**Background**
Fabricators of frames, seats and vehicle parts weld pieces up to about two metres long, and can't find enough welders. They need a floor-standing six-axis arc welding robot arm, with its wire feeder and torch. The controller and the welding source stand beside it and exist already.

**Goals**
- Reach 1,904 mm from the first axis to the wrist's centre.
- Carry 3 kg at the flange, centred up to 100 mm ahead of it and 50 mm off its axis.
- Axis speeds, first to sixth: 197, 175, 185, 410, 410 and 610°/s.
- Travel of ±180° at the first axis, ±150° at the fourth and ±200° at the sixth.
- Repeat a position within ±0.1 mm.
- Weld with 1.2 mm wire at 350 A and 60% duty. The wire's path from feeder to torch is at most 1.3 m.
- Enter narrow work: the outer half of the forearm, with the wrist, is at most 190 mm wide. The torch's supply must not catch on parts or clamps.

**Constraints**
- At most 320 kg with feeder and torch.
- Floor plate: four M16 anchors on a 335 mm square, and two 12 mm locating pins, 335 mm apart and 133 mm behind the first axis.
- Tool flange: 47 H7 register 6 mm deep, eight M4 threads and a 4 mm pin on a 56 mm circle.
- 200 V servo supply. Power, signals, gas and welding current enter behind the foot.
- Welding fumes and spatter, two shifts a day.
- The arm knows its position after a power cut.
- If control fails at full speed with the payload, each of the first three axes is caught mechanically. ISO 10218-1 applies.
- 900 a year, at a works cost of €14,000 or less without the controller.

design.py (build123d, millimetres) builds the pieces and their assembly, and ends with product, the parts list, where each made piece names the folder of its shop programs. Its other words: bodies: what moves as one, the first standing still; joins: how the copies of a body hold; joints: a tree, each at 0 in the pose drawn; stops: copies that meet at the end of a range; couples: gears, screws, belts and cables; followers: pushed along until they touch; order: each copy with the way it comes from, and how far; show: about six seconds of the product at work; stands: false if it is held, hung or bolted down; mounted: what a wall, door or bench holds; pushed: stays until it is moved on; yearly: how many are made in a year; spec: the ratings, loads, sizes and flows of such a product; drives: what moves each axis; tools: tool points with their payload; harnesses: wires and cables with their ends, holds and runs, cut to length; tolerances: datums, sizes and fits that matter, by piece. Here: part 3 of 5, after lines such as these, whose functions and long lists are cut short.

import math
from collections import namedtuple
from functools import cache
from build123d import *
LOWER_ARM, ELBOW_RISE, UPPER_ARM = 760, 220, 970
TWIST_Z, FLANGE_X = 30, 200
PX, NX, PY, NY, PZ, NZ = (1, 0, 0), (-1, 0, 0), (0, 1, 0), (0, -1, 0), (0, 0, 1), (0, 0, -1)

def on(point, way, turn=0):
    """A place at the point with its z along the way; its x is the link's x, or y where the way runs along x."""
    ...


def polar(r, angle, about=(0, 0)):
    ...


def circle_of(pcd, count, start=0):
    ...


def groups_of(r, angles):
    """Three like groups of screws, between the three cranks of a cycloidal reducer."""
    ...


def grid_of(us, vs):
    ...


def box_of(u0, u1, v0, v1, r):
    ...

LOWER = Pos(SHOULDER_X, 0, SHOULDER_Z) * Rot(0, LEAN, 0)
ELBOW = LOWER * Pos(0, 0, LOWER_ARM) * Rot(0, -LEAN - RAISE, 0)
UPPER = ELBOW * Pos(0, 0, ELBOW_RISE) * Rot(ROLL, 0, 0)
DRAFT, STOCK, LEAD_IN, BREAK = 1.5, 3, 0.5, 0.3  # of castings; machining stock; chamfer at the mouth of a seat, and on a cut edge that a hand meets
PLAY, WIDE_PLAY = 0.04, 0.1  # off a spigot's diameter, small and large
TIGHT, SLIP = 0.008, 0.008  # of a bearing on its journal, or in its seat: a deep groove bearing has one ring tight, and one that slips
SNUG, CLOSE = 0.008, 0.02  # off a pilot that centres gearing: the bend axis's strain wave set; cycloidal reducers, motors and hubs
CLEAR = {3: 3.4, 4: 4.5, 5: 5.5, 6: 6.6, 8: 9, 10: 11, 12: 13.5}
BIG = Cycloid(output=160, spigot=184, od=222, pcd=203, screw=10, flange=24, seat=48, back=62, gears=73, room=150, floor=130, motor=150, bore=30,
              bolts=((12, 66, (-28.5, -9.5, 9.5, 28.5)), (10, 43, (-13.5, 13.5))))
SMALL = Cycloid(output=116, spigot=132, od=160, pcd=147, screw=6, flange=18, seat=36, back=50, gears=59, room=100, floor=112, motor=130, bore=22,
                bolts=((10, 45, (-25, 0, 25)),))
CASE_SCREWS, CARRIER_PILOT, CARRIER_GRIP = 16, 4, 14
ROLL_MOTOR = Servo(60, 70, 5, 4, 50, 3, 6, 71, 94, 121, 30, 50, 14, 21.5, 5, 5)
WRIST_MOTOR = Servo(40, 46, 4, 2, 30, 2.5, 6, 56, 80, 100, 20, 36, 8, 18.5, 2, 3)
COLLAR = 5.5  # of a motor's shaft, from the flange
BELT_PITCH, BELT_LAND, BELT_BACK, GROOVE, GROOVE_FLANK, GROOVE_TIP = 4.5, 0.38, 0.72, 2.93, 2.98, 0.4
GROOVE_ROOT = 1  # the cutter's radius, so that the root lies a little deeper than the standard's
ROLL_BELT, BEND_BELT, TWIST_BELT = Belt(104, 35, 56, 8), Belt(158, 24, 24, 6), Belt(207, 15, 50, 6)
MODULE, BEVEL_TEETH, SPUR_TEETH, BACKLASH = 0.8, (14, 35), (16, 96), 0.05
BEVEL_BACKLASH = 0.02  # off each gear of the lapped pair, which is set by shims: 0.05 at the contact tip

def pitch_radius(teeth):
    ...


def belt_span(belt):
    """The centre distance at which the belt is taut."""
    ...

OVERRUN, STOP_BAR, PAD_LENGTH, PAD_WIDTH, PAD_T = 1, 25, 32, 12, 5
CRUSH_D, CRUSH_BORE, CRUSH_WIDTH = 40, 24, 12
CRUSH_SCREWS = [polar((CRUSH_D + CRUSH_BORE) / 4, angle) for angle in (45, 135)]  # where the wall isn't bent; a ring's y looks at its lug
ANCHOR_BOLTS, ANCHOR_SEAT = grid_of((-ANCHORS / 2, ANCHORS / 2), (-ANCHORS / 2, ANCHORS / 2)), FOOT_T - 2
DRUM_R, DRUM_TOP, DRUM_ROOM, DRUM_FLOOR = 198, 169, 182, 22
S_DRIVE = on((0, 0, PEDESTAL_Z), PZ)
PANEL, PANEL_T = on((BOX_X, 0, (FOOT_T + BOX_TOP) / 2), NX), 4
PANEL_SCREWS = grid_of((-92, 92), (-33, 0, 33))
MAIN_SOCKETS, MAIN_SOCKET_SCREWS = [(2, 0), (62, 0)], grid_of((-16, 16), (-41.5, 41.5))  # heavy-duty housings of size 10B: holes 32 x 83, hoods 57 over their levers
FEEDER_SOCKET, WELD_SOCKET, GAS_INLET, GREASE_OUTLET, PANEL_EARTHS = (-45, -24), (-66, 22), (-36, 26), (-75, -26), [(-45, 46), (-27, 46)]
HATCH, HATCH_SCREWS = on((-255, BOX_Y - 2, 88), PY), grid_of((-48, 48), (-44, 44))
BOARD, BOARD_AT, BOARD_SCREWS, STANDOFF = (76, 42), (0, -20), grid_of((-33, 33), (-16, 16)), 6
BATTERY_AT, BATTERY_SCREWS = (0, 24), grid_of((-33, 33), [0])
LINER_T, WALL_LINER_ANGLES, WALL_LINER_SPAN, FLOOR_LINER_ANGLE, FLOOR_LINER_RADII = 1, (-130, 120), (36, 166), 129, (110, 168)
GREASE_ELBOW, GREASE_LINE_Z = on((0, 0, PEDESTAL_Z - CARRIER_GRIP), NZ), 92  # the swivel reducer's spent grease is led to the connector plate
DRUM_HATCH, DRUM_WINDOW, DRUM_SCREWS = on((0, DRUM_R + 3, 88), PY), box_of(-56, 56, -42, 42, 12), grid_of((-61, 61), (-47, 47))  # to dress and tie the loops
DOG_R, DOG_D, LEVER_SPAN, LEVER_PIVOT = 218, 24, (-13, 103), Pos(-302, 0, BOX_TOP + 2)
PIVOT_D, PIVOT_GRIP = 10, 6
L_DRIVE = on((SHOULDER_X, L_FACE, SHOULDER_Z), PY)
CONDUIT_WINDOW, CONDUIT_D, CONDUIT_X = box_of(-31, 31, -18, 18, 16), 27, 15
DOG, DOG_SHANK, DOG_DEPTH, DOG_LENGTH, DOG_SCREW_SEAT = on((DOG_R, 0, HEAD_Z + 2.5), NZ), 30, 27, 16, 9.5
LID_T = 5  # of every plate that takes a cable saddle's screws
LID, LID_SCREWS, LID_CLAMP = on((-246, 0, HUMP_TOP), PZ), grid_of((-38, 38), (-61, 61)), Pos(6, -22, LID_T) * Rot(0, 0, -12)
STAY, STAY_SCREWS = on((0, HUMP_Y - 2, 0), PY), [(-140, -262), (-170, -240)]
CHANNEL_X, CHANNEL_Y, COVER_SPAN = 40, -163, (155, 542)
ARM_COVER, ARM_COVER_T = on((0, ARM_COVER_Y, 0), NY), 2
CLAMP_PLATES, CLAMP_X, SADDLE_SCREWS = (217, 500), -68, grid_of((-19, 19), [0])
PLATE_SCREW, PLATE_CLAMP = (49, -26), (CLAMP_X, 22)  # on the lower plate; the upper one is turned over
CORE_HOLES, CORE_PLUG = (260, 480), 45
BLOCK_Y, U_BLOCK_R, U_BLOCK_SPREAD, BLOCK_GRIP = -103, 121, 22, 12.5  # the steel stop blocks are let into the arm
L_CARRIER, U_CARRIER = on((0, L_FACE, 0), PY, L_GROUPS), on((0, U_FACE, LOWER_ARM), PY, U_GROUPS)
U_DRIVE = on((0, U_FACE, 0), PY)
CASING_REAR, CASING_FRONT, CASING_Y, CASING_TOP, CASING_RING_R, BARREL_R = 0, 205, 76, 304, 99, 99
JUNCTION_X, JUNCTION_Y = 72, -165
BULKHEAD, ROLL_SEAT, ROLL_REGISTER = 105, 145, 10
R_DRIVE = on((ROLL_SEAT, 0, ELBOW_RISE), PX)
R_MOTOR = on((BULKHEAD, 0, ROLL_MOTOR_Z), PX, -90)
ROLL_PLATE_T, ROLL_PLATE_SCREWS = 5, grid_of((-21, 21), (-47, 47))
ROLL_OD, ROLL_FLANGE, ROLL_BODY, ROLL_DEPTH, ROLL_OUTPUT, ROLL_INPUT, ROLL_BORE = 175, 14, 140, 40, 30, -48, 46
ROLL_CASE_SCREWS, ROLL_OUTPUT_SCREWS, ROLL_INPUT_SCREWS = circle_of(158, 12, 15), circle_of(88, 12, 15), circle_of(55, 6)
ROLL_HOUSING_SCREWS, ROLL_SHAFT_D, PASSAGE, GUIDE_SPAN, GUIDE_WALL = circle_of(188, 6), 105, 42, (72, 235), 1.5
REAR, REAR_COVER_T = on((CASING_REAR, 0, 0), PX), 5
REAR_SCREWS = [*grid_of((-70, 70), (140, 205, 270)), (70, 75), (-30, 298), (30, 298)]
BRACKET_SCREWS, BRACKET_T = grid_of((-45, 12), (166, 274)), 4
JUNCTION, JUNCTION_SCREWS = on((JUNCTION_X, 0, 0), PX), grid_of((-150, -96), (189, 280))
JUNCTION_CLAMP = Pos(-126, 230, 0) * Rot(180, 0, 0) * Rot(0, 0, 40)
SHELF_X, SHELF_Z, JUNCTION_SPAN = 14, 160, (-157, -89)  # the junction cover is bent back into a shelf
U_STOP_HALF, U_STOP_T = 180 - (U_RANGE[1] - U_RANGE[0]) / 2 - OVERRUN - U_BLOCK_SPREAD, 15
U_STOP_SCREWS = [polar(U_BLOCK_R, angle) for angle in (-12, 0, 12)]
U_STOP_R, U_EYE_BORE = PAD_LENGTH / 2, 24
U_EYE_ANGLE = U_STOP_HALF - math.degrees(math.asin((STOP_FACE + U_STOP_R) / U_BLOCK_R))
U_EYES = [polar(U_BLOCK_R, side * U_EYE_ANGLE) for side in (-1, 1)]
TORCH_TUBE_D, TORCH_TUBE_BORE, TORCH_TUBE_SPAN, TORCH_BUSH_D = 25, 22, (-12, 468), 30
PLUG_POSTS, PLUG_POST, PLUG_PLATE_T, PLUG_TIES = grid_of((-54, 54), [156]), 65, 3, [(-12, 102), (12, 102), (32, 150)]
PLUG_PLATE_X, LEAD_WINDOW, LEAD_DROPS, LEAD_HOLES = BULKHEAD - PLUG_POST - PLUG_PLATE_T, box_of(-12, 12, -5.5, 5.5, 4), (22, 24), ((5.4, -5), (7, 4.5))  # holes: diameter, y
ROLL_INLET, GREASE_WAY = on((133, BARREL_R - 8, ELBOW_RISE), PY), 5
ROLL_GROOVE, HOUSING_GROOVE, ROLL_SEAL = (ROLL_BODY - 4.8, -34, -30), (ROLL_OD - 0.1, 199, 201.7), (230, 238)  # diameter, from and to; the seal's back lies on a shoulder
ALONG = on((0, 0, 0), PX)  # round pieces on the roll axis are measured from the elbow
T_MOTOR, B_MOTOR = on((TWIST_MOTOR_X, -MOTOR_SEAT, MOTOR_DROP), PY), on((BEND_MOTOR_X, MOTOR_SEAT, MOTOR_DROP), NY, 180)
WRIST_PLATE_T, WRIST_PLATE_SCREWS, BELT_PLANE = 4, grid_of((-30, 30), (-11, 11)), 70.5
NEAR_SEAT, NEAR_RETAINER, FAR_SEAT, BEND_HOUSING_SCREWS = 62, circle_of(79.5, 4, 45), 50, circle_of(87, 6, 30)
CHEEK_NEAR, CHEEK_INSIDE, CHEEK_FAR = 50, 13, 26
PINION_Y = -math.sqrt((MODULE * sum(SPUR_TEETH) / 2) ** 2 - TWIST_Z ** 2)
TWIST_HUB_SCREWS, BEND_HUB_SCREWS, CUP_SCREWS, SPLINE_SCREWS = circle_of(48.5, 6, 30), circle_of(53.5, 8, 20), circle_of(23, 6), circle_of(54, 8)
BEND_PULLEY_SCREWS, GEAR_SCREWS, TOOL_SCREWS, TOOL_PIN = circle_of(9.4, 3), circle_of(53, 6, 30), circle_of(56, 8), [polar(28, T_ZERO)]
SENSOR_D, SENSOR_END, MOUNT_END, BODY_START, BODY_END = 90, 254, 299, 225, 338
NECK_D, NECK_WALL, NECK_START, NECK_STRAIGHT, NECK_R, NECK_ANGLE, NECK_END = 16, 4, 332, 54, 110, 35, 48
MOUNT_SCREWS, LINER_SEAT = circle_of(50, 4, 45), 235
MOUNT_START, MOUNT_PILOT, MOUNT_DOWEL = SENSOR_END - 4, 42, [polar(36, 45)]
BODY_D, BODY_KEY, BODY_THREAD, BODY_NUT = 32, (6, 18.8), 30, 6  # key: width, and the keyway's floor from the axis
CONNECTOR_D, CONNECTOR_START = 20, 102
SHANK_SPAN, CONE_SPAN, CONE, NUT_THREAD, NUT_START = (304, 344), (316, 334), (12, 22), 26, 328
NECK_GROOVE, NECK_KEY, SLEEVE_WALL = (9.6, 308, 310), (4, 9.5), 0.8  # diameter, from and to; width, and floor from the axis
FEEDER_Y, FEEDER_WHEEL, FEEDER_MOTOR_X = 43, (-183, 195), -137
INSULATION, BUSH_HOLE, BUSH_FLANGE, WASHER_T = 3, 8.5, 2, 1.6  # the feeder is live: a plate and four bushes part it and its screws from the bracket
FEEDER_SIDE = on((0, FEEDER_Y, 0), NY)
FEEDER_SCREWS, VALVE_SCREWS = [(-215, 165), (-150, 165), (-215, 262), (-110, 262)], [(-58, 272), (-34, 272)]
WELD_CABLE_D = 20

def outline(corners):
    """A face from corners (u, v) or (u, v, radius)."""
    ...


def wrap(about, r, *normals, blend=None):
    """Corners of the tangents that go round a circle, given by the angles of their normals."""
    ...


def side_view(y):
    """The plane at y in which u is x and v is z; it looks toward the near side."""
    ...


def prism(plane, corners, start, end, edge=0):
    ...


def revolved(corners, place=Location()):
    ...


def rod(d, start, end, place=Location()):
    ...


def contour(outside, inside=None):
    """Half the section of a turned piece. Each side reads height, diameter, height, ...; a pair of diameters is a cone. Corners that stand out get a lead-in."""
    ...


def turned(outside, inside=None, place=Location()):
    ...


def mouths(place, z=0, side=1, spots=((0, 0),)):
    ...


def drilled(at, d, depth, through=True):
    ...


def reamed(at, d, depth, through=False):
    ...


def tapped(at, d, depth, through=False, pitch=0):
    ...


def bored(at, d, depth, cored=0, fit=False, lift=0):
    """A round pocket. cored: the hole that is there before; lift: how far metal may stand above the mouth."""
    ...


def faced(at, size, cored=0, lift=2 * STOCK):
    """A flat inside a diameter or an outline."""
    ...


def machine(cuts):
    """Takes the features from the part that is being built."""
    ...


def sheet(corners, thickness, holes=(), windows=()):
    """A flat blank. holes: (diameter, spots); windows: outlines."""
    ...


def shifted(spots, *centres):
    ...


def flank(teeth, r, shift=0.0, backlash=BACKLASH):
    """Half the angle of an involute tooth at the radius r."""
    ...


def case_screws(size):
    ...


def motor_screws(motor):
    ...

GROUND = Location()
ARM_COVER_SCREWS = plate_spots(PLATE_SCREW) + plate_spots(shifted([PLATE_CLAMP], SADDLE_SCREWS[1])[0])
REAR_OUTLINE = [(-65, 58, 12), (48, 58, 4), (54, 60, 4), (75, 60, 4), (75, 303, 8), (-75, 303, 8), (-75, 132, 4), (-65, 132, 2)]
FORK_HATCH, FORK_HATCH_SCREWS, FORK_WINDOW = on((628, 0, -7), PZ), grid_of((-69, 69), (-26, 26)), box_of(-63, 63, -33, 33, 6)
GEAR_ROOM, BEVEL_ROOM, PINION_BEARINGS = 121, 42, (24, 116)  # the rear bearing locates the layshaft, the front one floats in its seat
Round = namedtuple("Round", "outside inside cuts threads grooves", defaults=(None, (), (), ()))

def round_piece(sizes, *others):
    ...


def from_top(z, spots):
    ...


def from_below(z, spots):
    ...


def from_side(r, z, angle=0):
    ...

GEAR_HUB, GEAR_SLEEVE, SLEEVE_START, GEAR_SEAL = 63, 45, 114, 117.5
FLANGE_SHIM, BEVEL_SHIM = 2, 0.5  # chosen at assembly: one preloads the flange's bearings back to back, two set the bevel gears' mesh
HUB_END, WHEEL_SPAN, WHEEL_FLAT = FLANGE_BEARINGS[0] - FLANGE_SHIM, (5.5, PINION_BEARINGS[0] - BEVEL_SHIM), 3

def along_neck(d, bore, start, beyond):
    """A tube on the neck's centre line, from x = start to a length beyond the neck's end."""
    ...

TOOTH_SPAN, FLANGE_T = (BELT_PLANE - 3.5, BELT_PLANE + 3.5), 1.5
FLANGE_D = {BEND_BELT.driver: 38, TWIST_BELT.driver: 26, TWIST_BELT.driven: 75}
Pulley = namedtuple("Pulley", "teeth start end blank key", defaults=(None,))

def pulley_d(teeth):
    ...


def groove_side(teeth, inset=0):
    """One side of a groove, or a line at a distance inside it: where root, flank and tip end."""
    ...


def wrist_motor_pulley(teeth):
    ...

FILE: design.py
ROLL_MOTOR_PULLEY = Pulley(ROLL_BELT.driver, -20, -11, Round((-22, 55, -20, pulley_d(ROLL_BELT.driver), -11, 26, -COLLAR), (-22, 14, -COLLAR)), (5, 9.3))
ROLL_PULLEY = Pulley(ROLL_BELT.driven, -51, -60.5, Round((-60.5, pulley_d(ROLL_BELT.driven), -51, 85, -45.5), (-60.5, 47, ROLL_INPUT, 64, -45.5),
                                                         [drilled(from_below(-60.5, ROLL_INPUT_SCREWS), CLEAR[4], 12.5)]))
BEND_MOTOR_PULLEY, TWIST_MOTOR_PULLEY = wrist_motor_pulley(BEND_BELT.driver), wrist_motor_pulley(TWIST_BELT.driver)
BEND_PULLEY = Pulley(BEND_BELT.driven, *TOOTH_SPAN, Round((63, 19, 65.8, FLANGE_D[BEND_BELT.driven], TOOTH_SPAN[0], pulley_d(BEND_BELT.driven), TOOTH_SPAN[1]), (63, 15.02, 65.5, 0, TOOTH_SPAN[1]),
                                                          [drilled(from_top(TOOTH_SPAN[1], BEND_PULLEY_SCREWS), CLEAR[3], 8.5)]))
TWIST_PULLEY = Pulley(TWIST_BELT.driven, *TOOTH_SPAN, Round((65, 12.4, 65.8, FLANGE_D[TWIST_BELT.driven], TOOTH_SPAN[0], pulley_d(TWIST_BELT.driven), TOOTH_SPAN[1]), (65, 8, TOOTH_SPAN[1])), (2, 5.1))


def pulley(sizes):
    root, flank_end, tip = groove_side(sizes.teeth)
    with BuildSketch() as groove:
        with BuildLine():
            RadiusArc(root, flank_end, GROOVE_FLANK)
            RadiusArc(flank_end, tip, -GROOVE_TIP)
            Polyline(tip, tip + (1, 0), (tip.X + 1, 0))
            mirror(about=Plane.XZ)
            RadiusArc((root.X, -root.Y), root, GROOVE_ROOT)
        make_face()
    with BuildPart() as wheel:
        add(round_piece(sizes.blank))
        with BuildSketch(Plane.XY.offset(sizes.start)):
            with PolarLocations(0, sizes.teeth):
                add(groove.sketch)
        extrude(amount=sizes.end - sizes.start, mode=Mode.SUBTRACT)
        if sizes.key:
            Box(sizes.key[1], sizes.key[0], 200, align=(Align.MIN, Align.CENTER, Align.CENTER), mode=Mode.SUBTRACT)
    return wheel.part


def make_roll_motor_pulley():
    return pulley(ROLL_MOTOR_PULLEY)


def make_roll_pulley():
    return pulley(ROLL_PULLEY)


def make_bend_motor_pulley():
    return pulley(BEND_MOTOR_PULLEY)


def make_bend_pulley():
    return pulley(BEND_PULLEY)


def make_twist_motor_pulley():
    return pulley(TWIST_MOTOR_PULLEY)


def make_twist_pulley():
    return pulley(TWIST_PULLEY)

# ---------------------------------------------------------------- stops, sawn or turned from bar
BLOCK_CUTS = [bored(mouths(GROUND, STOP_BAR), 19, STOP_BAR - BLOCK_GRIP), drilled(mouths(GROUND, BLOCK_GRIP), CLEAR[12], BLOCK_GRIP)]
LEVER_CUTS = [bored(mouths(GROUND, PAD_WIDTH), 17, PAD_WIDTH - PIVOT_GRIP + 0.2), reamed(mouths(GROUND, PIVOT_GRIP - 0.2), PIVOT_D, PIVOT_GRIP, through=True)]
CRUSH_CUTS = [drilled(mouths(GROUND, CRUSH_WIDTH, 1, CRUSH_SCREWS), CLEAR[3], CRUSH_WIDTH)]
STOP_DOG = Round((-DOG_DEPTH, DOG_SHANK - PLAY, 1, (DOG_SHANK - PLAY, DOG_D), 4, DOG_D, DOG_LENGTH), (-DOG_DEPTH, CLEAR[6], DOG_SCREW_SEAT, 11, DOG_LENGTH))


def make_crush_ring():
    with BuildPart() as crush:
        add(ring(CRUSH_BORE, CRUSH_D, CRUSH_WIDTH))
        machine(CRUSH_CUTS)
    return crush.part


def make_stop_block():
    with BuildPart() as block:
        Box(PAD_LENGTH, STOP_BAR, STOP_BAR, align=(Align.CENTER, Align.CENTER, Align.MIN))
        machine(BLOCK_CUTS)
    return block.part


def make_stop_dog():
    return round_piece(STOP_DOG)


def make_stop_lever():
    with BuildPart() as lever:
        extrude(outline(box_of(*LEVER_SPAN, -STOP_BAR / 2, STOP_BAR / 2, 0)), PAD_WIDTH)
        machine(LEVER_CUTS)
    return lever.part


# ================================================================ sheet pieces
Flat = namedtuple("Flat", "corners thickness holes windows cuts", defaults=((), (), ()))


def flat_piece(sizes):
    with BuildPart() as piece:
        add(sheet(*sizes[:4]))
        machine(sizes.cuts)
    return piece.part


def slots(spots, length, width):
    return [box_of(u - length / 2, u + length / 2, v - width / 2, v + width / 2, min(length, width) / 2) for u, v in spots]


def pulley_flange(teeth, screws=((0, 0),)):
    r = FLANGE_D[teeth] / 2
    return Flat(box_of(-r, r, -r, r, r), FLANGE_T, [(3.2, screws)])


def stop_outline():
    """The elbow stop lies round the reducer; its two round ends face the arm's blocks."""
    outer, inner = (wrap((0, 0), U_BLOCK_R + side * U_STOP_R, -U_EYE_ANGLE, U_EYE_ANGLE) for side in (1, -1))
    low, high = (wrap(eye, U_STOP_R, start, start + 90, start + 180) for eye, start in zip(U_EYES, (180 - U_EYE_ANGLE, U_EYE_ANGLE)))
    return [*low, *outer, *high, *inner]


def clamp_plate(side):
    corners = [(-54, -34, 3), (56, -34, 3), (56, 34, 3), (-95, 34, 5), (-95, 10, 5), (-54, 6, 4)]
    outer, inner = shifted(SADDLE_SCREWS, (PLATE_CLAMP[0], side * PLATE_CLAMP[1]))
    return Flat([(u, side * v, r) for u, v, r in corners], LID_T, [(CLEAR[5], [(PLATE_SCREW[0], side * PLATE_SCREW[1]), inner])], [],
                [tapped(from_top(LID_T, [outer]), 5, LID_T, through=True)])


ROUND_SOCKET_SCREWS = grid_of((-13, 13), (-13, 13))
SOCKET_SCREWS = shifted(MAIN_SOCKET_SCREWS, *MAIN_SOCKETS) + shifted(ROUND_SOCKET_SCREWS, FEEDER_SOCKET, WELD_SOCKET)
CONNECTOR_PLATE = Flat(box_of(-99, 99, -62, 63, 6), PANEL_T, [(CLEAR[5], PANEL_SCREWS), (25, [FEEDER_SOCKET, WELD_SOCKET]), (12.5, [GAS_INLET, GREASE_OUTLET])],
                       [shifted(box_of(-18, 18, -33, 33, 3), at) for at in MAIN_SOCKETS],
                       [tapped(from_top(PANEL_T, SOCKET_SCREWS + PANEL_EARTHS), 4, PANEL_T, through=True)])
BATTERY_PLATE = Flat(box_of(-54, 54, -54, 54, 6), PANEL_T, [(CLEAR[5], HATCH_SCREWS)], [],
                     [tapped(from_top(PANEL_T, shifted(BOARD_SCREWS, BOARD_AT) + shifted(BATTERY_SCREWS, BATTERY_AT)), 3, PANEL_T, through=True)])
HEAD_LID = Flat(box_of(-46, 46, -68, 68, 8), LID_T, [(CLEAR[5], LID_SCREWS)], [], [tapped(mouths(LID_CLAMP, 0, 1, SADDLE_SCREWS), 5, LID_T, through=True)])
STAY_TIES = [(-186, -375), (-186, -470)]
CABLE_STAY = Flat([(-184, -228, 6), (-156, -228, 8), (-128, -252, 8), (-128, -290, 8), (-162, -333, 12), (-162, -495, 5), (-210, -495, 5), (-210, -328, 8), (-166, -292, 8), (-184, -262, 8)], 6,
                  [(CLEAR[6], STAY_SCREWS)], slots(shifted(grid_of((-15, 0, 15), [0]), *STAY_TIES), 6, 12))
ARM_COVER_SHEET = Flat(box_of(-55, 55, *COVER_SPAN, 4), ARM_COVER_T, [(CLEAR[5], ARM_COVER_SCREWS)])
LOWER_CLAMP_PLATE, UPPER_CLAMP_PLATE = clamp_plate(1), clamp_plate(-1)
REAR_COVER = Flat(REAR_OUTLINE, REAR_COVER_T, [(CLEAR[5], REAR_SCREWS), (TORCH_BUSH_D, [(0, ELBOW_RISE)])], [], [tapped(from_top(REAR_COVER_T, BRACKET_SCREWS), 5, REAR_COVER_T, through=True)])
SHELF_BEND = JUNCTION_X - 2 * LID_T, SHELF_Z + 2 * LID_T  # the bend's axis
JUNCTION_COVER = Flat([(JUNCTION_SPAN[0], SHELF_BEND[1]), (JUNCTION_SPAN[1], SHELF_BEND[1]), (JUNCTION_SPAN[1], 287, 6), (JUNCTION_SPAN[0], 287, 6)], LID_T,
                      cuts=[drilled(from_below(0, JUNCTION_SCREWS), CLEAR[4], LID_T), tapped(mouths(JUNCTION_CLAMP, 0, 1, SADDLE_SCREWS), 5, LID_T, through=True)])
ROLL_MOTOR_PLATE = Flat([(-29, -54, 5), (-13, -54, 3), (-13, -32, 4), (13, -32, 4), (13, -54, 3), (29, -54, 5), (29, 54, 5), (-29, 54, 5)], ROLL_PLATE_T,
                        [(ROLL_MOTOR.pilot + 0.4, [(0, 0)])], slots(ROLL_PLATE_SCREWS, 8.5, CLEAR[5]),
                        [tapped(from_top(ROLL_PLATE_T, motor_screws(ROLL_MOTOR)), 5, ROLL_PLATE_T, through=True)])
WRIST_MOTOR_PLATE = Flat(box_of(-37, 37, -22, 22, 12), WRIST_PLATE_T, [(WRIST_MOTOR.pilot + 0.4, [(0, 0)])], slots(WRIST_PLATE_SCREWS, 7.5, CLEAR[4]),
                         [tapped(from_top(WRIST_PLATE_T, motor_screws(WRIST_MOTOR)), 4, WRIST_PLATE_T, through=True)])
BEARING_RETAINER = Flat(box_of(-43.2, 43.2, -43.2, 43.2, 43.2), 1.5, [(68, [(0, 0)]), (CLEAR[3], NEAR_RETAINER)])
BEND_MOTOR_FLANGE, BEND_FLANGE = pulley_flange(BEND_BELT.driver), pulley_flange(BEND_BELT.driven, BEND_PULLEY_SCREWS)
TWIST_MOTOR_FLANGE, TWIST_FLANGE = pulley_flange(TWIST_BELT.driver), pulley_flange(TWIST_BELT.driven)
PLUG_PLATE = Flat([(-61, 149, 4), (-42, 149, 3), (-42, 94, 5), (42, 94, 5), (42, 149, 3), (61, 149, 4), (61, 164, 4), (18, ELBOW_RISE - 13.5, 4), (-18, ELBOW_RISE - 13.5, 4), (-61, 164, 4)], PLUG_PLATE_T,
                  [(CLEAR[5], PLUG_POSTS)], [shifted(LEAD_WINDOW, (0, ELBOW_RISE - LEAD_DROPS[0])), *slots(shifted(grid_of((-5, 5), [0]), *PLUG_TIES), 3, 6)])
DRUM_COVER = Flat(box_of(-69, 69, -55, 55, 6), PANEL_T, [(CLEAR[5], DRUM_SCREWS)])
HATCH_LID = Flat(box_of(-75, 75, -36, 36, 5), 1.5, [(CLEAR[3], FORK_HATCH_SCREWS)])
FLOOR_LINER = Flat([corner for r, side in zip(FLOOR_LINER_RADII, (-1, 1)) for normals in [[FLOOR_LINER_ANGLE * k / 3 for k in (-3, -1, 1, 3)]]
                    for corner in [polar(r, normals[0]), *wrap((0, 0), r, *normals), polar(r, normals[-1])][::side]], LINER_T)
ELBOW_STOP = Flat(stop_outline(), U_STOP_T, cuts=[drilled(from_top(U_STOP_T, spots), d, U_STOP_T) for spots, d in ((U_STOP_SCREWS, CLEAR[10]), (U_EYES, U_EYE_BORE))])
STOP_PAD = Flat(box_of(-PAD_LENGTH / 2, PAD_LENGTH / 2, -PAD_WIDTH / 2, PAD_WIDTH / 2, 1.5), PAD_T)
INSULATING_PLATE = Flat([(-246, 144, 8), (-126, 144, 8), (-84, 186, 8), (-84, 294, 8), (-246, 294, 8)], INSULATION, [(BUSH_HOLE, FEEDER_SCREWS)])
# The feeder bracket is one bend: a foot across the arm (y, z) and a side along it (x, z).
BRACKET_X = CASING_REAR - REAR_COVER_T - BRACKET_T
BRACKET_BEND = (BRACKET_X - BRACKET_T, FEEDER_Y - BRACKET_T, 150, 290)  # the bend's axis, and its span
BRACKET_FOOT = Flat([(-58, BRACKET_BEND[2], 6), (BRACKET_BEND[1], BRACKET_BEND[2]), (BRACKET_BEND[1], BRACKET_BEND[3]), (-58, BRACKET_BEND[3], 6)], BRACKET_T,
                    [(CLEAR[5], BRACKET_SCREWS), (40, [(0, ELBOW_RISE)])])
BRACKET_SIDE = Flat([(BRACKET_BEND[0], BRACKET_BEND[2]), (BRACKET_BEND[0], BRACKET_BEND[3]), (-240, BRACKET_BEND[3], 12), (-240, 128, 10), (-352, 76, 5), (-322, 50, 6), (-236, 60, 10), (-130, BRACKET_BEND[2], 30)],
                    BRACKET_T, [(BUSH_HOLE, FEEDER_SCREWS), (CLEAR[4], VALVE_SCREWS), (9, [(-318, 72), (-270, 82)])])


def make_connector_plate():
    return flat_piece(CONNECTOR_PLATE)


def make_battery_plate():
    return flat_piece(BATTERY_PLATE)


def make_head_lid():
    return flat_piece(HEAD_LID)


def make_cable_stay():
    return flat_piece(CABLE_STAY)


def make_arm_cover():
    with BuildPart() as cover:
        add(flat_piece(ARM_COVER_SHEET))
        chamfer(cover.edges().filter_by(Plane.XY), BREAK)
    return cover.part


def make_lower_clamp_plate():
    return flat_piece(LOWER_CLAMP_PLATE)


def make_upper_clamp_plate():
    return flat_piece(UPPER_CLAMP_PLATE)


def make_rear_cover():
    return flat_piece(REAR_COVER)


def make_junction_cover():
    left, right = JUNCTION_SPAN
    with BuildPart() as cover:
        add(flat_piece(JUNCTION_COVER))
        with BuildSketch(Plane.YZ.offset(left)):
            with Locations((SHELF_BEND[1], -LID_T)):
                Circle(2 * LID_T)
                Circle(LID_T, mode=Mode.SUBTRACT)
                Rectangle(2 * LID_T, 2 * LID_T, align=(Align.MAX, Align.MIN), mode=Mode.INTERSECT)
        extrude(amount=right - left)
        edge = SHELF_X - JUNCTION_X + LID_T
        add(prism(side_view(SHELF_Z), [(left, -LID_T), (left, edge, 6), (right, edge, 6), (right, -LID_T)], -LID_T, 0))
    return cover.part


def make_bend_motor_flange():
    return flat_piece(BEND_MOTOR_FLANGE)


def make_bend_flange():
    return flat_piece(BEND_FLANGE)


def make_twist_motor_flange():
    return flat_piece(TWIST_MOTOR_FLANGE)


def make_twist_flange():
    return flat_piece(TWIST_FLANGE)


def make_plug_plate():
    return flat_piece(PLUG_PLATE)


def make_hatch_lid():
    return flat_piece(HATCH_LID)


def make_drum_cover():
    return flat_piece(DRUM_COVER)


def make_floor_liner():
    return flat_piece(FLOOR_LINER)


def make_wall_liner():
    start, end = WALL_LINER_ANGLES
    with BuildPart() as liner:
        with BuildSketch(Plane.XZ.rotated((0, 0, start))):
            add(outline(box_of(DRUM_ROOM - LINER_T, DRUM_ROOM, *WALL_LINER_SPAN, 0)))
        revolve(axis=Axis.Z, revolution_arc=end - start)
    return liner.part


def make_elbow_stop():
    return flat_piece(ELBOW_STOP)


def make_stop_pad():
    return flat_piece(STOP_PAD)


def make_insulating_plate():
    return flat_piece(INSULATING_PLATE)


def make_roll_motor_plate():
    return flat_piece(ROLL_MOTOR_PLATE)


def make_wrist_motor_plate():
    return flat_piece(WRIST_MOTOR_PLATE)


def make_bearing_retainer():
    return flat_piece(BEARING_RETAINER)


def make_feeder_bracket():
    x, y, low, high = BRACKET_BEND
    with BuildPart() as bracket:
        add(sheet(*BRACKET_FOOT[:4]).moved(on((BRACKET_X, 0, 0), PX)))
        add(sheet(*BRACKET_SIDE[:4]).moved(FEEDER_SIDE * Pos(0, 0, -BRACKET_T)))
        with BuildSketch(Plane((x, y, low))):
            Circle(2 * BRACKET_T)
            Circle(BRACKET_T, mode=Mode.SUBTRACT)
            Rectangle(2 * BRACKET_T, 2 * BRACKET_T, align=Align.MIN, mode=Mode.INTERSECT)
        extrude(amount=high - low)
        chamfer([edge for edge in bracket.edges() if round(edge.length, 3) not in (BRACKET_T, high - low)], BREAK)  # the cut rims of both faces
    return bracket.part


BOARD_T = 1.6


def make_battery_board():
    return sheet(box_of(-BOARD[0] / 2, BOARD[0] / 2, -BOARD[1] / 2, BOARD[1] / 2, 0), BOARD_T, [(3.2, BOARD_SCREWS)])


# ================================================================ bought: fasteners, bearings, seals
CAP_HEAD = {3: (5.5, 2.5), 4: (7, 3), 5: (8.5, 4), 6: (10, 5), 8: (13, 6), 10: (16, 8), 12: (18, 10)}
BUTTON_HEAD = {3: (5.7, 2), 6: (10.5, 4)}


def hexagon(flats, start, end):
    return prism(Plane.XY, circle_of(flats / math.cos(math.pi / 6), 6), start, end)


def with_socket(corners, key, top, depth):
    with BuildPart() as screw:
        add(revolved(corners))
        add(hexagon(key, top - depth, top), mode=Mode.SUBTRACT)
    return screw.part


@cache
def cap_screw(d, length):
    head, key = CAP_HEAD[d]
    return with_socket([(0, -length), (d / 2 - 0.3, -length), (d / 2, 0.3 - length), (d / 2, 0), (head / 2, 0), (head / 2, 0.9 * d), (head / 2 - 0.1 * d, d), (0, d)], key, d, 0.55 * d)


@cache
def button_screw(d, length):
    head, key = BUTTON_HEAD[d]
    return with_socket([(0, -length), (d / 2, -length), (d / 2, 0), (head / 2, 0), (head / 2, 0.1 * d), (0.39 * head, 0.35 * d), (0.42 * d, 0.55 * d), (0, 0.55 * d)], key, 0.55 * d, 0.35 * d)


@cache
def set_screw(d, length):
    return with_socket([(0, -length), (0.35 * d, -length), (d / 2, 0.15 * d - length), (d / 2, 0), (0, 0)], d / 2, 0, 0.4 * min(d, length))


@cache
def ring(bore, outer, width):
    with BuildPart() as piece:
        Cylinder(outer / 2, width, align=(Align.CENTER, Align.CENTER, Align.MIN))
        Hole(bore / 2)
    return piece.part


@cache
def inner_ring(bore, outer, width):
    return ring(bore, bore + 0.32 * (outer - bore), width)


@cache
def outer_ring(bore, outer, width):
    """With the balls and seals, which stand back from its faces."""
    land, seal = outer - 0.3 * (outer - bore), bore + 0.32 * (outer - bore) + 0.1
    return revolved([(land / 2, 0), (outer / 2, 0), (outer / 2, width), (land / 2, width), (land / 2, width - 0.3), (seal / 2, width - 0.3), (seal / 2, 0.3), (land / 2, 0.3)])


@cache
def lip_seal(bore, outer, width):
    r, wall, outer = bore / 2 - 0.2, 1.5, outer + 0.3  # free sizes: lip and jacket are squeezed when fitted
    return revolved([(r + 0.6, width), (outer / 2, width), (outer / 2, 0), (outer / 2 - wall, 0), (outer / 2 - wall, width - wall), (r + 2.2, width - wall), (r + 2.2, 1), (r + 0.6, 1), (r, 2), (r, 2.6), (r + 0.6, 4)])


def make_gear_seal():
    r, outer = GEAR_SLEEVE / 2 - 0.2, 52.3 / 2  # free sizes
    return revolved([(r + 0.8, 0), (outer, 0), (outer, 4), (outer - 1.2, 4), (outer - 1.2, 1.2), (r + 1.6, 1.2), (r + 0.9, 3.6), (r, 3.4), (r, 2.8)])


def make_bevel_cap():
    return turned((0, BEVEL_ROOM + 0.3, 5), (0, 0, 1.5, BEVEL_ROOM - 3, 5))  # free size


def make_neck_o_ring():
    return Solid.make_torus(5.25, 0.75)


def groove_o_ring(groove, cord):
    return Solid.make_torus((groove[0] + cord) / 2, cord / 2, Plane.XY.offset(sum(groove[1:]) / 2))


def o_ring(size):
    return Solid.make_torus(size.spigot / 2 - 0.9, 1.5, Plane.XY.offset(size.seat + 7))


@cache
def standoff(d, flats, length, stud):
    with BuildPart() as post:
        add([hexagon(flats, 0, length), rod(d, -stud, 0)])
        add(rod(d, max(length - 12, 0.8), length), mode=Mode.SUBTRACT)
    return post.part


@cache
def tie_post(length):
    return with_socket(contour((-8, 6, 0, 10, length)), 5, length, 4)


def make_anchor_bolt():
    with BuildPart() as bolt:
        add([turned((-ANCHOR_SEAT, 16, 0, 30, 3)), hexagon(24, 3, 13)])
    return bolt.part


def make_core_plug():
    r = (CORE_PLUG + 0.16) / 2
    return revolved([(0, -7), (r, -7, 2.4), (r, 0), (r - 1.2, 0), (r - 1.2, -5.8, 1.2), (0, -5.8)])


def make_pivot_screw():
    return with_socket(contour((-13, 8, 0, PIVOT_D - PLAY, PIVOT_GRIP, 16, PIVOT_GRIP + 7)), 5, PIVOT_GRIP + 7, 4)


def make_gear_pin():
    with BuildPart() as pin:
        add(ring(1.2, 2, 8))
        Box(2, 0.24, 16, align=(Align.MIN, Align.CENTER, Align.CENTER), mode=Mode.SUBTRACT)
    return pin.part


def make_insulating_bush():
    return turned((-BRACKET_T - 2, 8, 0, 18, BUSH_FLANGE), (-BRACKET_T - 2, 6.2, BUSH_FLANGE))


# ---------------------------------------------------------------- servo motors but for the shoulder motor's end
def motor_sockets(size):
    """Mouths of the power and the encoder socket. Large motors have round sockets on their side, small ones housings that look toward the flange."""
    h = size.side / 2
    if size.side > 60:
        return on((-h - 18, 0, size.stator - 22), NX), on((-size.side * 0.33 - 16, 0, (size.brake + size.encoder) / 2), NX)
    return on((-7, -h - 4.6, size.stator - 14), NZ), on((7, -h - 4.6, size.brake + 3), NZ)


def motor_section(size):
    """A square with its corners taken back, for the flange's screws."""
    h, cut = size.side / 2, size.pcd / 2 * math.sqrt(0.5) - 0.95 * size.screw
    quarter = [(h, cut, 0.6), (cut, cut, 0.9 * size.screw), (cut, h, 0.6)]
    return [(*polar(math.hypot(u, v), math.degrees(math.atan2(v, u)) + turn), r) for turn in (0, 90, 180, 270) for u, v, r in quarter]


def motor_socket(size, mouth, d):
    if size.side > 60:
        return turned((-22, d + 4, -13, d, 0), place=mouth)
    return prism(Plane(mouth), box_of(-d / 2, d / 2, -4.8, 4.8, 0.5), -12, 0)


@cache
def motor_stator(size):
    h = size.side / 2
    with BuildPart() as stator:
        add(prism(Plane.XY, box_of(-h, h, -h, h, size.side / 9), 0, size.flange))
        add(prism(Plane.XY, motor_section(size), size.flange, size.stator))
        add([turned((-size.rise, size.pilot - CLOSE, 1)), motor_socket(size, motor_sockets(size)[0], {130: 26, 80: 19}.get(size.side, 12))])
        add([rod(size.rotor + 1, size.stator - size.core - 10, size.stator - 4), rod(size.shaft + 3.1, -size.rise, size.stator)], mode=Mode.SUBTRACT)
        machine([drilled(from_top(size.flange, motor_screws(size)), CLEAR[size.screw], size.flange)])
    return stator.part


@cache
def motor_brake(size):
    with BuildPart() as brake:
        add(revolved([(0, size.stator), (size.side / 2 - 4, size.stator), (size.side / 2 - 5, size.brake, 5), (0, size.brake)]) if size.side > 60 else prism(Plane.XY, motor_section(size), size.stator, size.brake))
        add([rod(size.rotor + 1, size.stator, size.stator + 7), rod(size.shaft + 1, size.stator, size.brake)], mode=Mode.SUBTRACT)
    return brake.part


@cache
def motor_encoder(size):
    d = size.side * (0.66 if size.side > 60 else 1)
    with BuildPart() as encoder:
        add(revolved([(0, size.brake), (d / 2, size.brake), (d / 2, size.encoder, 4), (0, size.encoder)]) if size.side > 60
            else prism(Plane.XY, box_of(-0.31 * d, 0.31 * d, -d / 2, d / 2, 3), size.brake, size.encoder))
        add(motor_socket(size, motor_sockets(size)[1], 14))
        add(rod(size.side / 2, size.brake, size.encoder - 8), mode=Mode.SUBTRACT)
    return encoder.part


def key_of(size, extra=0.0):
    top = size.shaft / 2 + 0.4 * size.key + extra
    return prism(Plane.XY, box_of(0, top, -size.key / 2, size.key / 2, 0), 1 - size.out - 2 * extra, -COLLAR - (0 if extra else 1))


@cache
def motor_rotor(size):
    """Shaft with its key, magnets, brake disc and code disc."""
    neck, end = size.shaft + 3, size.stator
    with BuildPart() as rotor:
        add(turned((-size.out, size.shaft, -COLLAR, neck, end - size.core - 7, size.rotor, end - 7, neck, end + 1, size.rotor, end + 6, size.shaft, size.brake + 4, size.side / 2 - 2, size.brake + 6)))
        add(key_of(size))
        add(rod(size.end_screw, -size.out, 2.5 * size.end_screw + 2 - size.out), mode=Mode.SUBTRACT)
    return rotor.part


# ---------------------------------------------------------------- cycloidal reducers
def pin_circle(size):
    return size.output / 2 - 3


def cranks(size):
    return circle_of(0.58 * size.room, 3, 60)


def carrier_posts(size, play):
    inner, outer = 0.21 * size.output - play, 0.4 * size.output + play
    return [[(*polar(r, group + side * (half + math.degrees(play / r))), 3) for r, half, side in ((inner, 16, -1), (outer, 26, -1), (outer, 26, 1), (inner, 16, 1))] for group in (0, 120, 240)]


@cache
def reducer_case(size):
    with BuildPart() as case:
        add(turned((CARRIER_PILOT + 1.5, size.spigot - CLOSE, size.flange, size.od, size.seat, size.spigot - CLOSE, size.back), (CARRIER_PILOT + 1.5, size.output + 0.06, size.flange - 1, 2 * pin_circle(size), size.back)))
        with BuildSketch(Plane.XY.offset(size.flange)):  # the ring of pins
            with PolarLocations(pin_circle(size), 40):
                Circle(size.output / 60)
        extrude(amount=size.seat - size.flange)
        add(ring(size.spigot - 4.8, size.spigot + 1, 4).moved(Pos(0, 0, size.seat + 5)), mode=Mode.SUBTRACT)
        machine([drilled(from_top(size.seat, case_screws(size)), CLEAR[size.screw], size.seat - size.flange)])
    return case.part


@cache
def reducer_carrier(size):
    with BuildPart() as carrier:
        add([turned((0, size.output - PLAY, size.flange - 1.1)), rod(2 * pin_circle(size) - 0.1, size.seat + 0.1, size.back)])
        add([prism(Plane.XY, post, size.flange - 2, size.seat + 1) for post in carrier_posts(size, 0)])
        add([rod(size.bore, 0, size.back), *(rod(size.output / 8, size.flange - 6, size.back, Pos(spot)) for spot in cranks(size))], mode=Mode.SUBTRACT)
        machine([drilled(from_below(0, groups_of(r, angles)), m, size.flange - 4) for m, r, angles in size.bolts])
    return carrier.part


@cache
def reducer_disc(size):
    """One of the two lobed discs; the other is this one turned over."""
    throw, width = 1.2, (size.seat - size.flange) / 2 - 0.4
    with BuildPart() as disc:
        with BuildSketch():
            with Locations((0, throw)):
                Circle(pin_circle(size) - size.output / 60 - throw - 0.2)
                with PolarLocations(pin_circle(size) - throw - 1.6, 39):
                    Circle(size.output / 50, mode=Mode.SUBTRACT)
            add([outline(post) for post in carrier_posts(size, 2)], mode=Mode.SUBTRACT)
            Circle(size.bore / 2 + 2, mode=Mode.SUBTRACT)
            with Locations(*cranks(size)):
                Circle(size.output / 16, mode=Mode.SUBTRACT)
        extrude(amount=width)
    return disc.part


@cache
def reducer_crank(size):
    return turned((size.flange - 6, size.output / 8, size.back + 2, 0.39 * size.room, size.gears))


def gear_screw_seat(size):
    return size.back + 8


@cache
def input_gear(size, motor, hub):
    face = size.motor
    with BuildPart() as gear:
        add(turned((size.back + 2, 0.19 * size.room - 0.6, face - motor.out - 8, hub, face - COLLAR),
                   (size.back + 2, 2 * motor.end_screw, gear_screw_seat(size), CLEAR[motor.end_screw], face - motor.out - 1, motor.shaft, face - COLLAR)))
        add(key_of(motor, 0.3).moved(Pos(0, 0, face)), mode=Mode.SUBTRACT)
    return gear.part


# ---------------------------------------------------------------- strain wave reducers and bevel gears
def make_roll_reducer_housing():
    return round_piece(Round((-ROLL_DEPTH, ROLL_BODY - PLAY, 0, ROLL_OD, ROLL_FLANGE, ROLL_BODY, ROLL_OUTPUT - 1), (-ROLL_DEPTH, 55.1, -30, 102.2, -8, 55.1, 2, 118.1, ROLL_OUTPUT - 1),
                             [drilled(from_top(ROLL_FLANGE, ROLL_CASE_SCREWS), CLEAR[6], ROLL_FLANGE), drilled(from_side(ROLL_BODY / 2, ROLL_INLET.position.X - ROLL_SEAT), GREASE_WAY, 20)], grooves=[ROLL_GROOVE]))


def make_roll_reducer_output():
    return round_piece(Round((2.1, 118, ROLL_OUTPUT), (2.1, 55.9, ROLL_OUTPUT - 3.5, 70, ROLL_OUTPUT), [drilled(from_top(ROLL_OUTPUT, ROLL_OUTPUT_SCREWS), 6, 11)]))


def make_roll_reducer_input():
    return round_piece(Round((ROLL_INPUT, 64 - PLAY, -ROLL_DEPTH - 0.4, 55, -28, 101, -10, 55, ROLL_OUTPUT - 5), (ROLL_INPUT, ROLL_BORE, ROLL_OUTPUT - 5),
                             [drilled(from_below(ROLL_INPUT, ROLL_INPUT_SCREWS), 4, 7)]))


CUP_FLOOR, SPLINE = 29.4, (47.4, 53.9)


def make_flexspline():
    return round_piece(Round((25, 16 - TIGHT - SNUG, CHEEK_FAR, 31, 29, 43, 53.5), (25, 14, CUP_FLOOR, 42.2, 53.5), [drilled(from_top(CUP_FLOOR, CUP_SCREWS), CLEAR[4], 3.4)]))


def make_circular_spline():
    return round_piece(Round((SPLINE[0], 60 - SNUG, SPLINE[1]), (SPLINE[0], 43.4, SPLINE[1]), [drilled(from_top(SPLINE[1], SPLINE_SCREWS), CLEAR[3], 6.5)]))


def make_wave_generator():
    return round_piece(Round((34.5, 18, 47.5, 42, 53.5, 18, 54.2), (34.5, 8, 54.2), [drilled(from_side(9, 37.5), 3, 6)]))


def bevel_gear(teeth, mate, back):
    """A straight bevel gear with its apex at the origin; back: the corners of its hub or shank, from the rim inward."""
    cone, length, face = math.atan2(teeth, mate), MODULE * math.hypot(teeth, mate) / 2, 4.5
    along, out = Vector(math.sin(cone), 0, math.cos(cone)), Vector(math.cos(cone), 0, -math.sin(cone))
    virtual, small = teeth / math.cos(cone), 1 - face / length
    rim = [(along * length + out * h * MODULE) * k for h, k in ((-1.8, small), (0.85, small), (0.85, 1), (-1.8, 1))]
    side = []
    for h in (-1.2, -0.45, 0, 0.45, 1.1):
        r = MODULE * (virtual / 2 + h)
        u, v = polar(r, 180 / virtual - flank(virtual, r, backlash=BEVEL_BACKLASH))
        side.append((along * length + out * (u - MODULE * virtual / 2), Vector(0, v, 0)))
    section = [p + v for p, v in side] + [p - v for p, v in reversed(side)]
    gap = Solid.make_loft([Wire.make_polygon([p * k for p in section]) for k in (small - 0.02, 1.02)], ruled=True)
    with BuildPart() as gear:
        add(revolved([(back[-1][0], rim[0].Z), *((p.X, p.Z) for p in rim), (back[0][0], rim[-1].Z), *back]))
        add([gap.rotate(Axis.Z, (k + 0.5) * 360 / teeth) for k in range(teeth)], mode=Mode.SUBTRACT)
    return gear.part


def make_pinion_key():
    return prism(Plane.YZ, box_of(-1, 1, 65.4, 71.4, 1), 2.8, 4.8)


def make_bevel_pinion():
    shoulder, end = 49 - BEVEL_SHIM + PINION_Y, 71.7 + PINION_Y
    with BuildPart() as pinion:
        add(bevel_gear(*BEVEL_TEETH, [(5.2, shoulder), (4 - SLIP / 2, shoulder), (4 - SLIP / 2, end - 0.3), (3.7, end), (0, end)]))
        add(make_pinion_key().moved(Pos(0, 0, PINION_Y)), mode=Mode.SUBTRACT)
        add(rod(3, end - 10, end), mode=Mode.SUBTRACT)
    return pinion.part


def make_bevel_wheel():
    face, back = WHEEL_SPAN
    with BuildPart() as wheel:
        add(bevel_gear(*BEVEL_TEETH[::-1], [(7, 20), (5.2, 22), (5.2, back), (4.3, back), (4, back - 0.3)]))
        add(prism(Plane.XY, box_of(-4.2, -WHEEL_FLAT, -2.8, 2.8, 0), face, 21))
        add(rod(13, 0, face), mode=Mode.SUBTRACT)
    return wheel.part

def timing_belt(belt, driver, driven, z):
    """The belt in the driving pulley's frame, its teeth in the grooves of both pulleys."""
    other = Plane(driver.inverse() * driven)
    centres, firsts = ((0, 0), (other.origin.X, other.origin.Y)), (0, math.degrees(math.atan2(other.x_dir.Y, other.x_dir.X)))
    radii = pitch_radius(belt.driver), pitch_radius(belt.driven)
    heading, lean = math.degrees(math.atan2(*centres[1][::-1])), math.degrees(math.asin((radii[1] - radii[0]) / belt_span(belt)))
    arcs = (heading + 90 + lean, heading + 270 - lean), (heading - 90 - lean, heading + 90 + lean)
    tooth, inside, back = [(-1.46, 0), (-1.15, 0.95), (-0.55, 1.71), (0.55, 1.71), (1.15, 0.95), (1.46, 0)], [], []
    for k, teeth in enumerate((belt.driver, belt.driven)):
        (start, end), r, step = arcs[k], radii[k], 360 / teeth
        angles = [firsts[k] + n * step for n in range(math.ceil((start - firsts[k]) / step), math.floor((end - firsts[k]) / step) + 1)]
        inside += [polar(r - BELT_LAND - h, a + math.degrees(u / r), centres[k]) for a in angles for u, h in tooth]
        leave, meet = Vector(polar(r, end, centres[k])), Vector(polar(radii[1 - k], end, centres[1 - k]))
        first = math.radians(angles[-1] - end) * r
        last = (meet - leave).length + math.radians((firsts[1 - k] - end) % (360 / belt[2 - k])) * radii[1 - k]
        count = round((last - first) / BELT_PITCH)
        inside += [leave + (meet - leave).normalized() * (first + (last - first) * n / count + u) - Vector(polar(BELT_LAND + h, end)) for n in range(1, count) for u, h in tooth]
        back += [Edge.make_three_point_arc(*(polar(r + BELT_BACK, a, centres[k]) for a in (start, (start + end) / 2, end))),
                 Edge.make_line(polar(r + BELT_BACK, end, centres[k]), polar(radii[1 - k] + BELT_BACK, end, centres[1 - k]))]
    with BuildPart() as loop:
        extrude(Face(Wire(back), [Wire.make_polygon(inside)]).moved(Pos(0, 0, z - belt.width / 2)), belt.width, dir=PZ)
    return loop.part


# ---------------------------------------------------------------- sockets and battery
def make_main_socket():
    with BuildPart() as socket:
        add([sheet(box_of(-21.5, 21.5, -46.5, 46.5, 4), 4, [(CLEAR[4], MAIN_SOCKET_SCREWS)]), prism(Plane.XY, box_of(-20, 20, -35, 35, 5), 4, 28), prism(Plane.XY, box_of(-17, 17, -32, 32, 3), -16, 0)])
        add(prism(Plane.XY, box_of(-17, 17, -32, 32, 3), 16, 28), mode=Mode.SUBTRACT)
        add([rod(6, -23.5, 23.5, on((0, v, 11), PX)) for v in (-22, 22)])  # for the hood's levers
    return socket.part


def round_socket(outside, inside):
    with BuildPart() as socket:
        add(sheet(box_of(-17.5, 17.5, -17.5, 17.5, 4), 4, [(CLEAR[4], ROUND_SOCKET_SCREWS)]))
        add(turned(outside, inside))
    return socket.part


def make_feeder_socket():
    return round_socket((-14, 24, 22), (-14, 0, 10, 20, 22))


def make_weld_socket():
    return round_socket((-30, 16, -16, 24, 26), (-30, 0, 6, 13, 26))


def bulkhead_fitting(outside, passage_end):
    with BuildPart() as union:
        add([turned(outside), hexagon(17, 0, 6)])
        add(rod(4, outside[0], passage_end), mode=Mode.SUBTRACT)
    return union.part


def make_gas_inlet():
    return bulkhead_fitting((-16, 12, 6, 10, 26), 26)


def make_grease_outlet():
    return bulkhead_fitting((-16, 12, 6, 10, 8, 13, 17), 14)


def make_fitting_nut():
    with BuildPart() as nut:
        add(hexagon(17, 0, 5))
        add(rod(12, 0, 5), mode=Mode.SUBTRACT)
    return nut.part


def make_grease_elbow():
    drop = GREASE_ELBOW.position.Z - GREASE_LINE_Z
    outlet = on((0, 0, drop), NX)
    with BuildPart() as elbow:
        add([turned((-8, 10, 0, 13, drop + 7)), hexagon(14, 0, 6), rod(12, 0, 20, outlet)])
        add([rod(5, -8, drop + 3), rod(4, 0, 20, outlet)], mode=Mode.SUBTRACT)
    return elbow.part


def make_battery_pack():
    with BuildPart() as pack:
        add(sheet(box_of(-38, 38, -6, 6, 3), 2, [(CLEAR[3], BATTERY_SCREWS)]))
        add(prism(Plane.YZ, box_of(-15.5, 15.5, 0, 17, 5), -27, 27))
    return pack.part


def make_cable_saddle():
    """A rubber-lined saddle; the cable runs along y."""
    r = WELD_CABLE_D / 2
    with BuildPart() as saddle:
        add(prism(side_view(0), [(-24, 0), (24, 0), (24, 2), (r + 3, 2, 1), (r + 3, 2 * r + 5, r + 3), (-r - 3, 2 * r + 5, r + 3), (-r - 3, 2, 1), (-24, 2)], -9, 9))
        add(rod(2 * r, -10, 10, on((0, 0, r + 2), PY)), mode=Mode.SUBTRACT)
        machine([drilled(from_top(2, SADDLE_SCREWS), CLEAR[5], 2)])
    return saddle.part


def make_conduit_grommet():
    free = [(u + math.copysign(1, u), v + math.copysign(1, v), r + 1) for u, v, r in CONDUIT_WINDOW]  # it is squeezed into the cored window
    return sheet(free, 16, [(CONDUIT_D, grid_of((-CONDUIT_X, CONDUIT_X), [0]))]).moved(Pos(0, 0, -8))


def make_guide_bush():
    bore, outer = PASSAGE / 2 + GUIDE_WALL - 0.6, PASSAGE / 2 + GUIDE_WALL + 2
    return revolved([(bore, 5), (bore, 0), (PASSAGE / 2 - 0.3, 0), (PASSAGE / 2 - 0.3, -3, 2), (outer, -3, 1), (outer, 5)])


def make_torch_bush():
    return turned((-REAR_COVER_T - 3, TORCH_BUSH_D + 0.08, 0, 36, 2), (-REAR_COVER_T - 3, (28, TORCH_TUBE_D + 0.4), -REAR_COVER_T, TORCH_TUBE_D + 0.4, 2))


def make_lead_grommet():
    def grown(by):
        return [(u + math.copysign(by, u), v + math.copysign(by, v), r + by) for u, v, r in LEAD_WINDOW]

    with BuildPart() as grommet:  # it is squeezed into its window, and has a lip on each side
        add(prism(Plane.XY, grown(0.3), -5, 5))
        add([prism(Plane.XY, grown(1), z, z + 2) for z in (-PLUG_PLATE_T / 2 - 2, PLUG_PLATE_T / 2)])
        add([rod(d, -5, 5, Pos(y, 0, 0)) for d, y in LEAD_HOLES], mode=Mode.SUBTRACT)
    return grommet.part


def make_connector_grommet():
    return turned((CONNECTOR_START + 1, PASSAGE + 0.8, SLEEVE_START - 2), (CONNECTOR_START + 1, CONNECTOR_D - 0.8, SLEEVE_START - 2))  # free sizes


def make_grommet():
    return turned((-10, 28.6, 0, 36, 4), (-10, 16, 4))


# ---------------------------------------------------------------- wire feeder, gas valve, crash sensor, torch body
WHEEL = on((FEEDER_WHEEL[0], 0, FEEDER_WHEEL[1]), NY)
WIRE_LINE, FEED_MOTOR = on((0, 0, ELBOW_RISE), PX), Pos(FEEDER_MOTOR_X, 0, 296)
KNOBS = Pos(-240, 0, 286), on((-262, 0, 272), NX)
FEED_MOTOR_SCREWS, GEAR_CASE_SCREWS, GEAR_COVER_SCREWS = circle_of(88, 4, 45), circle_of(60, 3), circle_of(104, 6, 10)
FEEDER_TAPS = [(mouths(FEEDER_SIDE, INSULATION, -1, FEEDER_SCREWS), 6, 12), (mouths(FEED_MOTOR, 0, 1, FEED_MOTOR_SCREWS) + mouths(WHEEL, 14, 1, GEAR_CASE_SCREWS), 4, 10), (KNOBS, 8, 12)]


def make_feeder_body():
    with BuildPart() as body:
        add(prism(side_view(0), [(-232, 150, 14), (-130, 150, 14), (-92, 190, 10), (-92, 286, 8), (-262, 286, 8), (-262, 250, 8), (-232, 240, 6)], INSULATION - FEEDER_Y, 14, edge=2))
        add([turned((-95, 40, -74, 30, -58), place=WIRE_LINE), turned((-285, 12, -262, 20, -230), place=WIRE_LINE)])  # torch socket and wire inlet
        add(prism(Plane(FEED_MOTOR), box_of(-37, 37, -37, 37, 6), -12, 0))
        machine([drilled(*tap) for tap in FEEDER_TAPS])
    return body.part


def make_feeder_gear_case():
    with BuildPart() as case:
        add(revolved([(0, 14), (69, 14), (69, 32, 5), (61, 32), (61, 28), (40, 28), (40, 18), (0, 18)], WHEEL))
        machine([drilled(mouths(WHEEL, 18, 1, GEAR_CASE_SCREWS), CLEAR[4], 4), drilled(mouths(WHEEL, 28, 1, GEAR_COVER_SCREWS), 4, 9)])
    return case.part


def make_feeder_gear_cover():
    with BuildPart() as cover:
        add(revolved([(0, 28), (60.8, 28), (60.8, 33, 2), (46, 33), (28, 37, 3), (26, 45, 3), (0, 45)], WHEEL))
        machine([drilled(mouths(WHEEL, 33, 1, GEAR_COVER_SCREWS), CLEAR[4], 5)])
    return cover.part


def make_feeder_motor():
    with BuildPart() as motor:
        add(sheet(box_of(-37, 37, -37, 37, 6), 4, [(CLEAR[4], FEED_MOTOR_SCREWS)]))
        add(revolved([(0, 2), (35, 2), (38, 9, 3), (38, 122), (39.5, 123), (39.5, 150, 5), (20, 154), (0, 154)]))
    return motor.part


def make_pressure_knob():
    with BuildPart() as knob:
        add(turned((-10, 8, 0, 11, 28, 16, 52, (19, 23), 88)))
        add([rod(4, 58, 90, Pos(spot)) for spot in circle_of(24, 8)], mode=Mode.SUBTRACT)
    return knob.part


def make_straightener_knob():
    return turned((-10, 8, 0, 11, 10, 20, 28))


def make_gas_valve():
    with BuildPart() as valve:
        add(prism(side_view(0), box_of(-66, -26, 256, 288, 3), -FEEDER_Y, -4, edge=1.5))
        add([prism(side_view(0), box_of(-64, -28, 254, 298, 6), -4, 40, edge=2), rod(14, 40, 47, on((-46, 0, 272), NY))])
        machine([drilled(mouths(FEEDER_SIDE, 0, -1, VALVE_SCREWS), 4, 9)])
    return valve.part


def make_crash_sensor():
    """Its pilots centre it, so the holes for both dowels are slots that point at the axis"""
    dowels = [Pos(x, y, z) * Rot(0, 0, math.degrees(math.atan2(y, x))) for (x, y), z in ((TOOL_PIN[0], FLANGE_X), (MOUNT_DOWEL[0], SENSOR_END - 6))]
    flutes = [rod(4, 216, 244, Pos(polar(SENSOR_D / 2, angle + side * 11))) for angle in range(45, 360, 90) for side in (-1, 1)]
    return round_piece(Round((FLANGE_X - 5, 47 - PLAY, FLANGE_X, SENSOR_D, 211, SENSOR_D - 2, 213, SENSOR_D, SENSOR_END), (FLANGE_X - 5, 36, BODY_START, MOUNT_PILOT, SENSOR_END),
                             [drilled(from_top(SENSOR_END, TOOL_SCREWS[::2]), 8, SENSOR_END - FLANGE_X - 6), drilled(from_below(FLANGE_X, TOOL_SCREWS[::2]), CLEAR[4], 6),
                              drilled(from_top(SENSOR_END, MOUNT_SCREWS), 4, 10), faced(dowels, box_of(-2.5, 2.5, -2.01, 2.01, 1.9), lift=6)]), *flutes)


def make_torch_body():
    """Behind the liner's seat the gas parts from the wire, and passes it by four holes."""
    start, end = (x + PLAY * (CONE_SPAN[1] - CONE_SPAN[0]) / (CONE[1] - CONE[0]) for x in CONE_SPAN)
    half, key = (NECK_KEY[0] - PLAY) / 2, (BODY_KEY[0] - SNUG) / 2
    with BuildPart() as body:
        add(turned((BODY_START, BODY_THREAD - 2, MOUNT_START - BODY_NUT - 2, BODY_THREAD, MOUNT_START + 2, BODY_D - CLOSE, MOUNT_END, 38, 316, (38, 31), NUT_START - 1, NUT_THREAD, BODY_END),
                   (BODY_START, 4, 229, 12, 233, 2, LINER_SEAT, 4.1, 245, CONE[0], start, CONE, end, CONE[1], BODY_END)))
        add(prism(Plane.XY, box_of(NECK_KEY[1] + 0.2, 12, -half, half, 0), NUT_START, BODY_END - 1))
        add(prism(Plane.YZ, box_of(-key, key, MOUNT_END - 28, MOUNT_END - 3, 2.9), BODY_D / 2 - 1, BODY_KEY[1] - 0.3))
        machine([drilled(from_below(233, circle_of(8.6, 4)), 3, 12)])
    return body.part


def make_torch_connector():
    return turned((CONNECTOR_START, CONNECTOR_D, BODY_START), (CONNECTOR_START, 4, BODY_START))


def make_body_nut():
    with BuildPart() as nut:
        add(turned((0, 40, BODY_NUT), (0, BODY_THREAD, BODY_NUT)))
        with PolarLocations(20, 4):
            Box(4, 5, 2 * BODY_NUT, mode=Mode.SUBTRACT)
    return nut.part


def make_union_nut():
    return turned((NUT_START, 34, 343, (34, 28), 348), (NUT_START, NUT_THREAD, BODY_END + 1, CONE[1] + 0.4, SHANK_SPAN[1], 18.4, 348))


def make_neck_sleeve():
    return along_neck(NECK_D + 2 * SLEEVE_WALL, NECK_D - 0.2, SHANK_SPAN[1] + 0.5, 0)  # it is stretched over the tube


def make_nozzle_insulator():
    return turned((-20, 22, 16, 18, 30), (-20, 18, 14, 12, 30))


def make_neck_liner():
    return along_neck(4, 1.6, LINER_SEAT, 48)


def make_contact_tip():
    return turned((48, 6, 56, 8, 76, (8, 4.5), 86), (48, 1.4, 86))


# ================================================================ places in the product
L_OUT, U_OUT, U_CASE = LOWER * L_CARRIER, LOWER * U_CARRIER, ELBOW * U_DRIVE
S_MOTOR, L_MOTOR, U_MOTOR = S_DRIVE * Pos(0, 0, BIG.motor), L_DRIVE * Pos(0, 0, BIG.motor), U_CASE * Pos(0, 0, SMALL.motor)
R_UNIT, R_SERVO, B_SERVO, T_SERVO = ELBOW * R_DRIVE, ELBOW * R_MOTOR, UPPER * B_MOTOR, UPPER * T_MOTOR
ROLLS, BARREL = UPPER * ALONG, ELBOW * WIRE_LINE
